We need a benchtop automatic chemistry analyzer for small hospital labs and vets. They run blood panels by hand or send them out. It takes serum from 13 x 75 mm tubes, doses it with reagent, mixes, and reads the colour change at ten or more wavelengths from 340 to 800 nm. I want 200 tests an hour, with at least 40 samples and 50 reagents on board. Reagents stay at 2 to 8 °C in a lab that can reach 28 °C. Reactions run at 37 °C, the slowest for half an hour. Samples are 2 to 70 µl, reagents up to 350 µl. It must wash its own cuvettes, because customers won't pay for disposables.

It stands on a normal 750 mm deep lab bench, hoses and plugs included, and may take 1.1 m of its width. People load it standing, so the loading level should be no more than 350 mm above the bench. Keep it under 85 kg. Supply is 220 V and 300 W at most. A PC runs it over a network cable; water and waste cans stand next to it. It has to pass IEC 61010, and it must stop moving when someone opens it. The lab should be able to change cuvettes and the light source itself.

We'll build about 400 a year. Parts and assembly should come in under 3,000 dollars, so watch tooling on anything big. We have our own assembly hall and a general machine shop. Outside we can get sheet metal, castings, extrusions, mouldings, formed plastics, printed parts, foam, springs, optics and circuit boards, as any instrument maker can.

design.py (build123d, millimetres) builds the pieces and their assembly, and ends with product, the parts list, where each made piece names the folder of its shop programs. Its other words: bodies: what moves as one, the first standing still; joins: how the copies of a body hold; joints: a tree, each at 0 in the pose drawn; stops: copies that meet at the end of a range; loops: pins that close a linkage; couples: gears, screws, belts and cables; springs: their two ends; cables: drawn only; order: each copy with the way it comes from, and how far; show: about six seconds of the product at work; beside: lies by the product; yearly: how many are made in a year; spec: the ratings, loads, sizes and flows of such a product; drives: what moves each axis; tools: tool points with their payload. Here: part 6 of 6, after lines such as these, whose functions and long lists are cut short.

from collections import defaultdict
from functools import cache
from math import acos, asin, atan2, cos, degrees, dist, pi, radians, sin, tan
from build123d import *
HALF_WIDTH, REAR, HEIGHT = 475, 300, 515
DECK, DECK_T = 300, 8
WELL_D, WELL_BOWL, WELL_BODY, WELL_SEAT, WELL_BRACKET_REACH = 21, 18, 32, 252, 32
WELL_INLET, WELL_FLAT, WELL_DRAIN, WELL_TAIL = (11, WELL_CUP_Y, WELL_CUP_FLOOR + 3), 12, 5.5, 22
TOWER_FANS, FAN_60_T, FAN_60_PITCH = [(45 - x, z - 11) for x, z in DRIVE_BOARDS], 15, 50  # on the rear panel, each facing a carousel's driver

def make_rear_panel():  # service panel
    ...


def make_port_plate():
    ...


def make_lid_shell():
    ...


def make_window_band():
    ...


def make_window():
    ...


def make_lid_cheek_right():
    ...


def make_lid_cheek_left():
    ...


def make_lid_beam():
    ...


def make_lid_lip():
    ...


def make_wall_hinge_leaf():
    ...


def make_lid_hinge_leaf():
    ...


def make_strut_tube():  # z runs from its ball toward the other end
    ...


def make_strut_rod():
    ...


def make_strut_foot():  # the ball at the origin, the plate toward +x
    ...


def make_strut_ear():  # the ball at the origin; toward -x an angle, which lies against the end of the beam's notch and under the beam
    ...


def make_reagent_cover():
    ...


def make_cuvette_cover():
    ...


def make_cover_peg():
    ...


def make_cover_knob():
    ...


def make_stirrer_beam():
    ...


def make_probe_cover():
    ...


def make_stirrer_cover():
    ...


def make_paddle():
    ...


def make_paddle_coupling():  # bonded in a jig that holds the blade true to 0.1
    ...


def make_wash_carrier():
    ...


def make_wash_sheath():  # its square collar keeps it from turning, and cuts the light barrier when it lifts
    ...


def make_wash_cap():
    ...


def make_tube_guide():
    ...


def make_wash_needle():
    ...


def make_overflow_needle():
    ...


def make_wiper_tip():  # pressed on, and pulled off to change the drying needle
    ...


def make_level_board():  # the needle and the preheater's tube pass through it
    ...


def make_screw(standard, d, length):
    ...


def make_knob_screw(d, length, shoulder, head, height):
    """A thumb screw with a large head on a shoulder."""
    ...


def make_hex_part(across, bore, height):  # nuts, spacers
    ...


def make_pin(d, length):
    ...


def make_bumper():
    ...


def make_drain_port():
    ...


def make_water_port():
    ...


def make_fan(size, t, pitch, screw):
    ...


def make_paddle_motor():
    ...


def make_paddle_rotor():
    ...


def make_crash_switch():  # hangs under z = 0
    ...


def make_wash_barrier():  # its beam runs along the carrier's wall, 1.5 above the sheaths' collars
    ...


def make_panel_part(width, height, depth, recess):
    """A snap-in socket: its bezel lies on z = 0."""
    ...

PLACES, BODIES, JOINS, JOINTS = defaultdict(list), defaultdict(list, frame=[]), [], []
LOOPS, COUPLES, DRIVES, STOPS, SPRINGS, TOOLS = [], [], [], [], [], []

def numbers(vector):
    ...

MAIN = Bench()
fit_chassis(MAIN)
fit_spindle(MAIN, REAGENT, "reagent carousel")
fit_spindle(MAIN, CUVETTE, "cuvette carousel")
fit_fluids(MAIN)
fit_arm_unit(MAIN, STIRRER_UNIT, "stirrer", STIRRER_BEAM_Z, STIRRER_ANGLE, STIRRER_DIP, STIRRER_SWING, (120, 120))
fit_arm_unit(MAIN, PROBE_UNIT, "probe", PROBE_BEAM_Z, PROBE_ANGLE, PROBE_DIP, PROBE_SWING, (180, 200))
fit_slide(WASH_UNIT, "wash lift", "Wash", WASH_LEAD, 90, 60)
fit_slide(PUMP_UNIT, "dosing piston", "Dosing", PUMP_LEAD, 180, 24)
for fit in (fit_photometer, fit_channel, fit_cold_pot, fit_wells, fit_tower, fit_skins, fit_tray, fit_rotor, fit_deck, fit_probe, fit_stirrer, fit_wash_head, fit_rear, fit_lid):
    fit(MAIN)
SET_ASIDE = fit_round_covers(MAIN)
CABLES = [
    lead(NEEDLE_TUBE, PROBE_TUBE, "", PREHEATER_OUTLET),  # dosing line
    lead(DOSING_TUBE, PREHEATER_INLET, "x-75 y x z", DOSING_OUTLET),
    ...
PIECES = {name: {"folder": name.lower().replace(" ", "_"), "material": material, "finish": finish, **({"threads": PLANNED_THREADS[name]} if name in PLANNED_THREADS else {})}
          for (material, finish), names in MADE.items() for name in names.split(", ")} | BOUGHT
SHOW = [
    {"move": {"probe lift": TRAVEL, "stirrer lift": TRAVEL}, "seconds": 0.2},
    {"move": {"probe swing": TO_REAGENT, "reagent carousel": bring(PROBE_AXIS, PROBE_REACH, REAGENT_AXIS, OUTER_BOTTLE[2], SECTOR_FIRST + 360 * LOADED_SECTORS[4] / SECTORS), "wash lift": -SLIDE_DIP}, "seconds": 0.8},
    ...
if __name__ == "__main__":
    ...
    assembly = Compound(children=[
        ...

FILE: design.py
        PLACES["Level board"][0] * make_level_board(),  # Level board-1
        PLACES["Crash switch"][0] * make_crash_switch(),  # Crash switch-1
        *[at * make_screw("ISO4026", 4, 5) for at in PLACES["Set screw M4x5"]],  # Set screw M4x5
        PLACES["Probe cover"][0] * make_probe_cover(),  # Probe cover-1
        *[at * make_screw("TAPPING", 2.9, 16) for at in PLACES["Tapping screw 2.9x16"]],  # Tapping screw 2.9x16
        PLACES["Stirrer beam"][0] * make_stirrer_beam(),  # Stirrer beam-1
        PLACES["Paddle motor"][0] * make_paddle_motor(),  # Paddle motor-1
        PLACES["Paddle motor rotor"][0] * make_paddle_rotor(),  # Paddle motor rotor-1
        *[at * make_screw("ISO4762", 2, 8) for at in PLACES["Cap screw M2x8"]],  # Cap screw M2x8
        PLACES["Paddle coupling"][0] * make_paddle_coupling(),  # Paddle coupling-1
        PLACES["Paddle"][0] * make_paddle(),  # Paddle-1
        PLACES["Stirrer cover"][0] * make_stirrer_cover(),  # Stirrer cover-1
        PLACES["Wash carrier"][0] * make_wash_carrier(),  # Wash carrier-1
        PLACES["Overflow needle"][0] * make_overflow_needle(),  # Overflow needle-1
        *[at * make_wash_sheath() for at in PLACES["Wash sheath"]],  # Wash sheath
        *[at * make_wash_needle() for at in PLACES["Wash needle"]],  # Wash needle
        PLACES["Wash cap"][0] * make_wash_cap(),  # Wash cap-1
        PLACES["Wiper tip"][0] * make_wiper_tip(),  # Wiper tip-1
        PLACES["Wash barrier"][0] * make_wash_barrier(),  # Wash barrier-1
        PLACES["Tube guide"][0] * make_tube_guide(),  # Tube guide-1
        PLACES["Thumb screw M5"][0] * make_knob_screw(5, 20, 2, 24, 11),  # Thumb screw M5-1
        PLACES["Port plate"][0] * make_port_plate(),  # Port plate-1
        PLACES["Mains inlet"][0] * make_panel_part(47.2, 27.4, 45, (24, 16)),  # Mains inlet-1
        PLACES["Network socket"][0] * make_panel_part(14.8, 19.4, 28, (11.7, 9)),  # Network socket-1
        *[at * make_panel_part(14.8, 19.4, 28, (4, 4)) for at in PLACES["Float socket"]],  # Float socket
        *[at * make_drain_port() for at in PLACES["Drain port"]],  # Drain port
        *[at * make_water_port() for at in PLACES["Water port"]],  # Water port
        PLACES["Rear panel"][0] * make_rear_panel(),  # Rear panel-1
        *[at * make_fan(60, FAN_60_T, FAN_60_PITCH, 4) for at in PLACES["Tower fan"]],  # Tower fan
        *[at * make_hex_part(7, 4, 3.2) for at in PLACES["Fan nut"]],  # Fan nut
        *[at * make_hex_part(7, 4, 3.2) for at in PLACES["Earth nut"]],  # Earth nut
        *[at * make_screw("ISO7380", 4, 8) for at in PLACES["Button screw M4x8"]],  # Button screw M4x8
        PLACES["Lid shell"][0] * make_lid_shell(),  # Lid shell-1
        PLACES["Window band"][0] * make_window_band(),  # Window band-1
        PLACES["Window"][0] * make_window(),  # Window-1
        PLACES["Lid beam"][0] * make_lid_beam(),  # Lid beam-1
        PLACES["Lid cheek right"][0] * make_lid_cheek_right(),  # Lid cheek right-1
        PLACES["Lid cheek left"][0] * make_lid_cheek_left(),  # Lid cheek left-1
        PLACES["Lid lip"][0] * make_lid_lip(),  # Lid lip-1
        PLACES["Lid magnet"][0] * make_pin(6, 3),  # Lid magnet-1
        *[at * make_bumper() for at in PLACES["Lid bumper"]],  # Lid bumper
        *[at * make_lid_hinge_leaf() for at in PLACES["Lid hinge leaf"]],  # Lid hinge leaf
        *[at * make_wall_hinge_leaf() for at in PLACES["Wall hinge leaf"]],  # Wall hinge leaf
        *[at * make_screw("ISO10642", 3, 16) for at in PLACES["Sunk screw M3x16"]],  # Sunk screw M3x16
        *[at * make_screw("ISO10642", 3, 12) for at in PLACES["Sunk screw M3x12"]],  # Sunk screw M3x12
        *[at * make_strut_tube() for at in PLACES["Strut tube"]],  # Strut tube
        *[at * make_strut_rod() for at in PLACES["Strut rod"]],  # Strut rod
        *[at * make_strut_foot() for at in PLACES["Strut foot"]],  # Strut foot
        *[at * make_strut_ear() for at in PLACES["Strut ear"]],  # Strut ear
        PLACES["Reagent cover"][0] * make_reagent_cover(),  # Reagent cover-1
        *[at * make_cover_knob() for at in PLACES["Cover knob"]],  # Cover knob
        *[at * make_cover_peg() for at in PLACES["Cover peg"]],  # Cover peg
        PLACES["Cuvette cover"][0] * make_cuvette_cover(),  # Cuvette cover-1
    ])

FLOWS = [{"of": "water", "bar": 0.02, "bore": 5, "in": numbers((well * Pos(0, 0, DECK - WELL_SEAT - 2)).position), "out": numbers((well * Pos(0, 0, 2 - WELL_TAIL)).position)} for well in PLACES["Rinse well"]]
product = {
    "name": "Automatic chemistry analyzer", "yearly": 400, "pieces": PIECES, "bodies": dict(BODIES), "joins": JOINS, "joints": JOINTS, "stops": STOPS, "loops": LOOPS,
    "couples": COUPLES, "springs": SPRINGS, "drives": DRIVES, "tools": TOOLS, "cables": CABLES, "order": MAIN.steps, "show": SHOW, "beside": SET_ASIDE,
    "spec": {"size": [2 * HALF_WIDTH, None, None], "grams": 75000, "volts": 220, "watts": 300, "hot": {"Foil heater-1": 45, "Water heater-1": 45, "Reagent preheater-1": 45}, "flows": FLOWS},
}
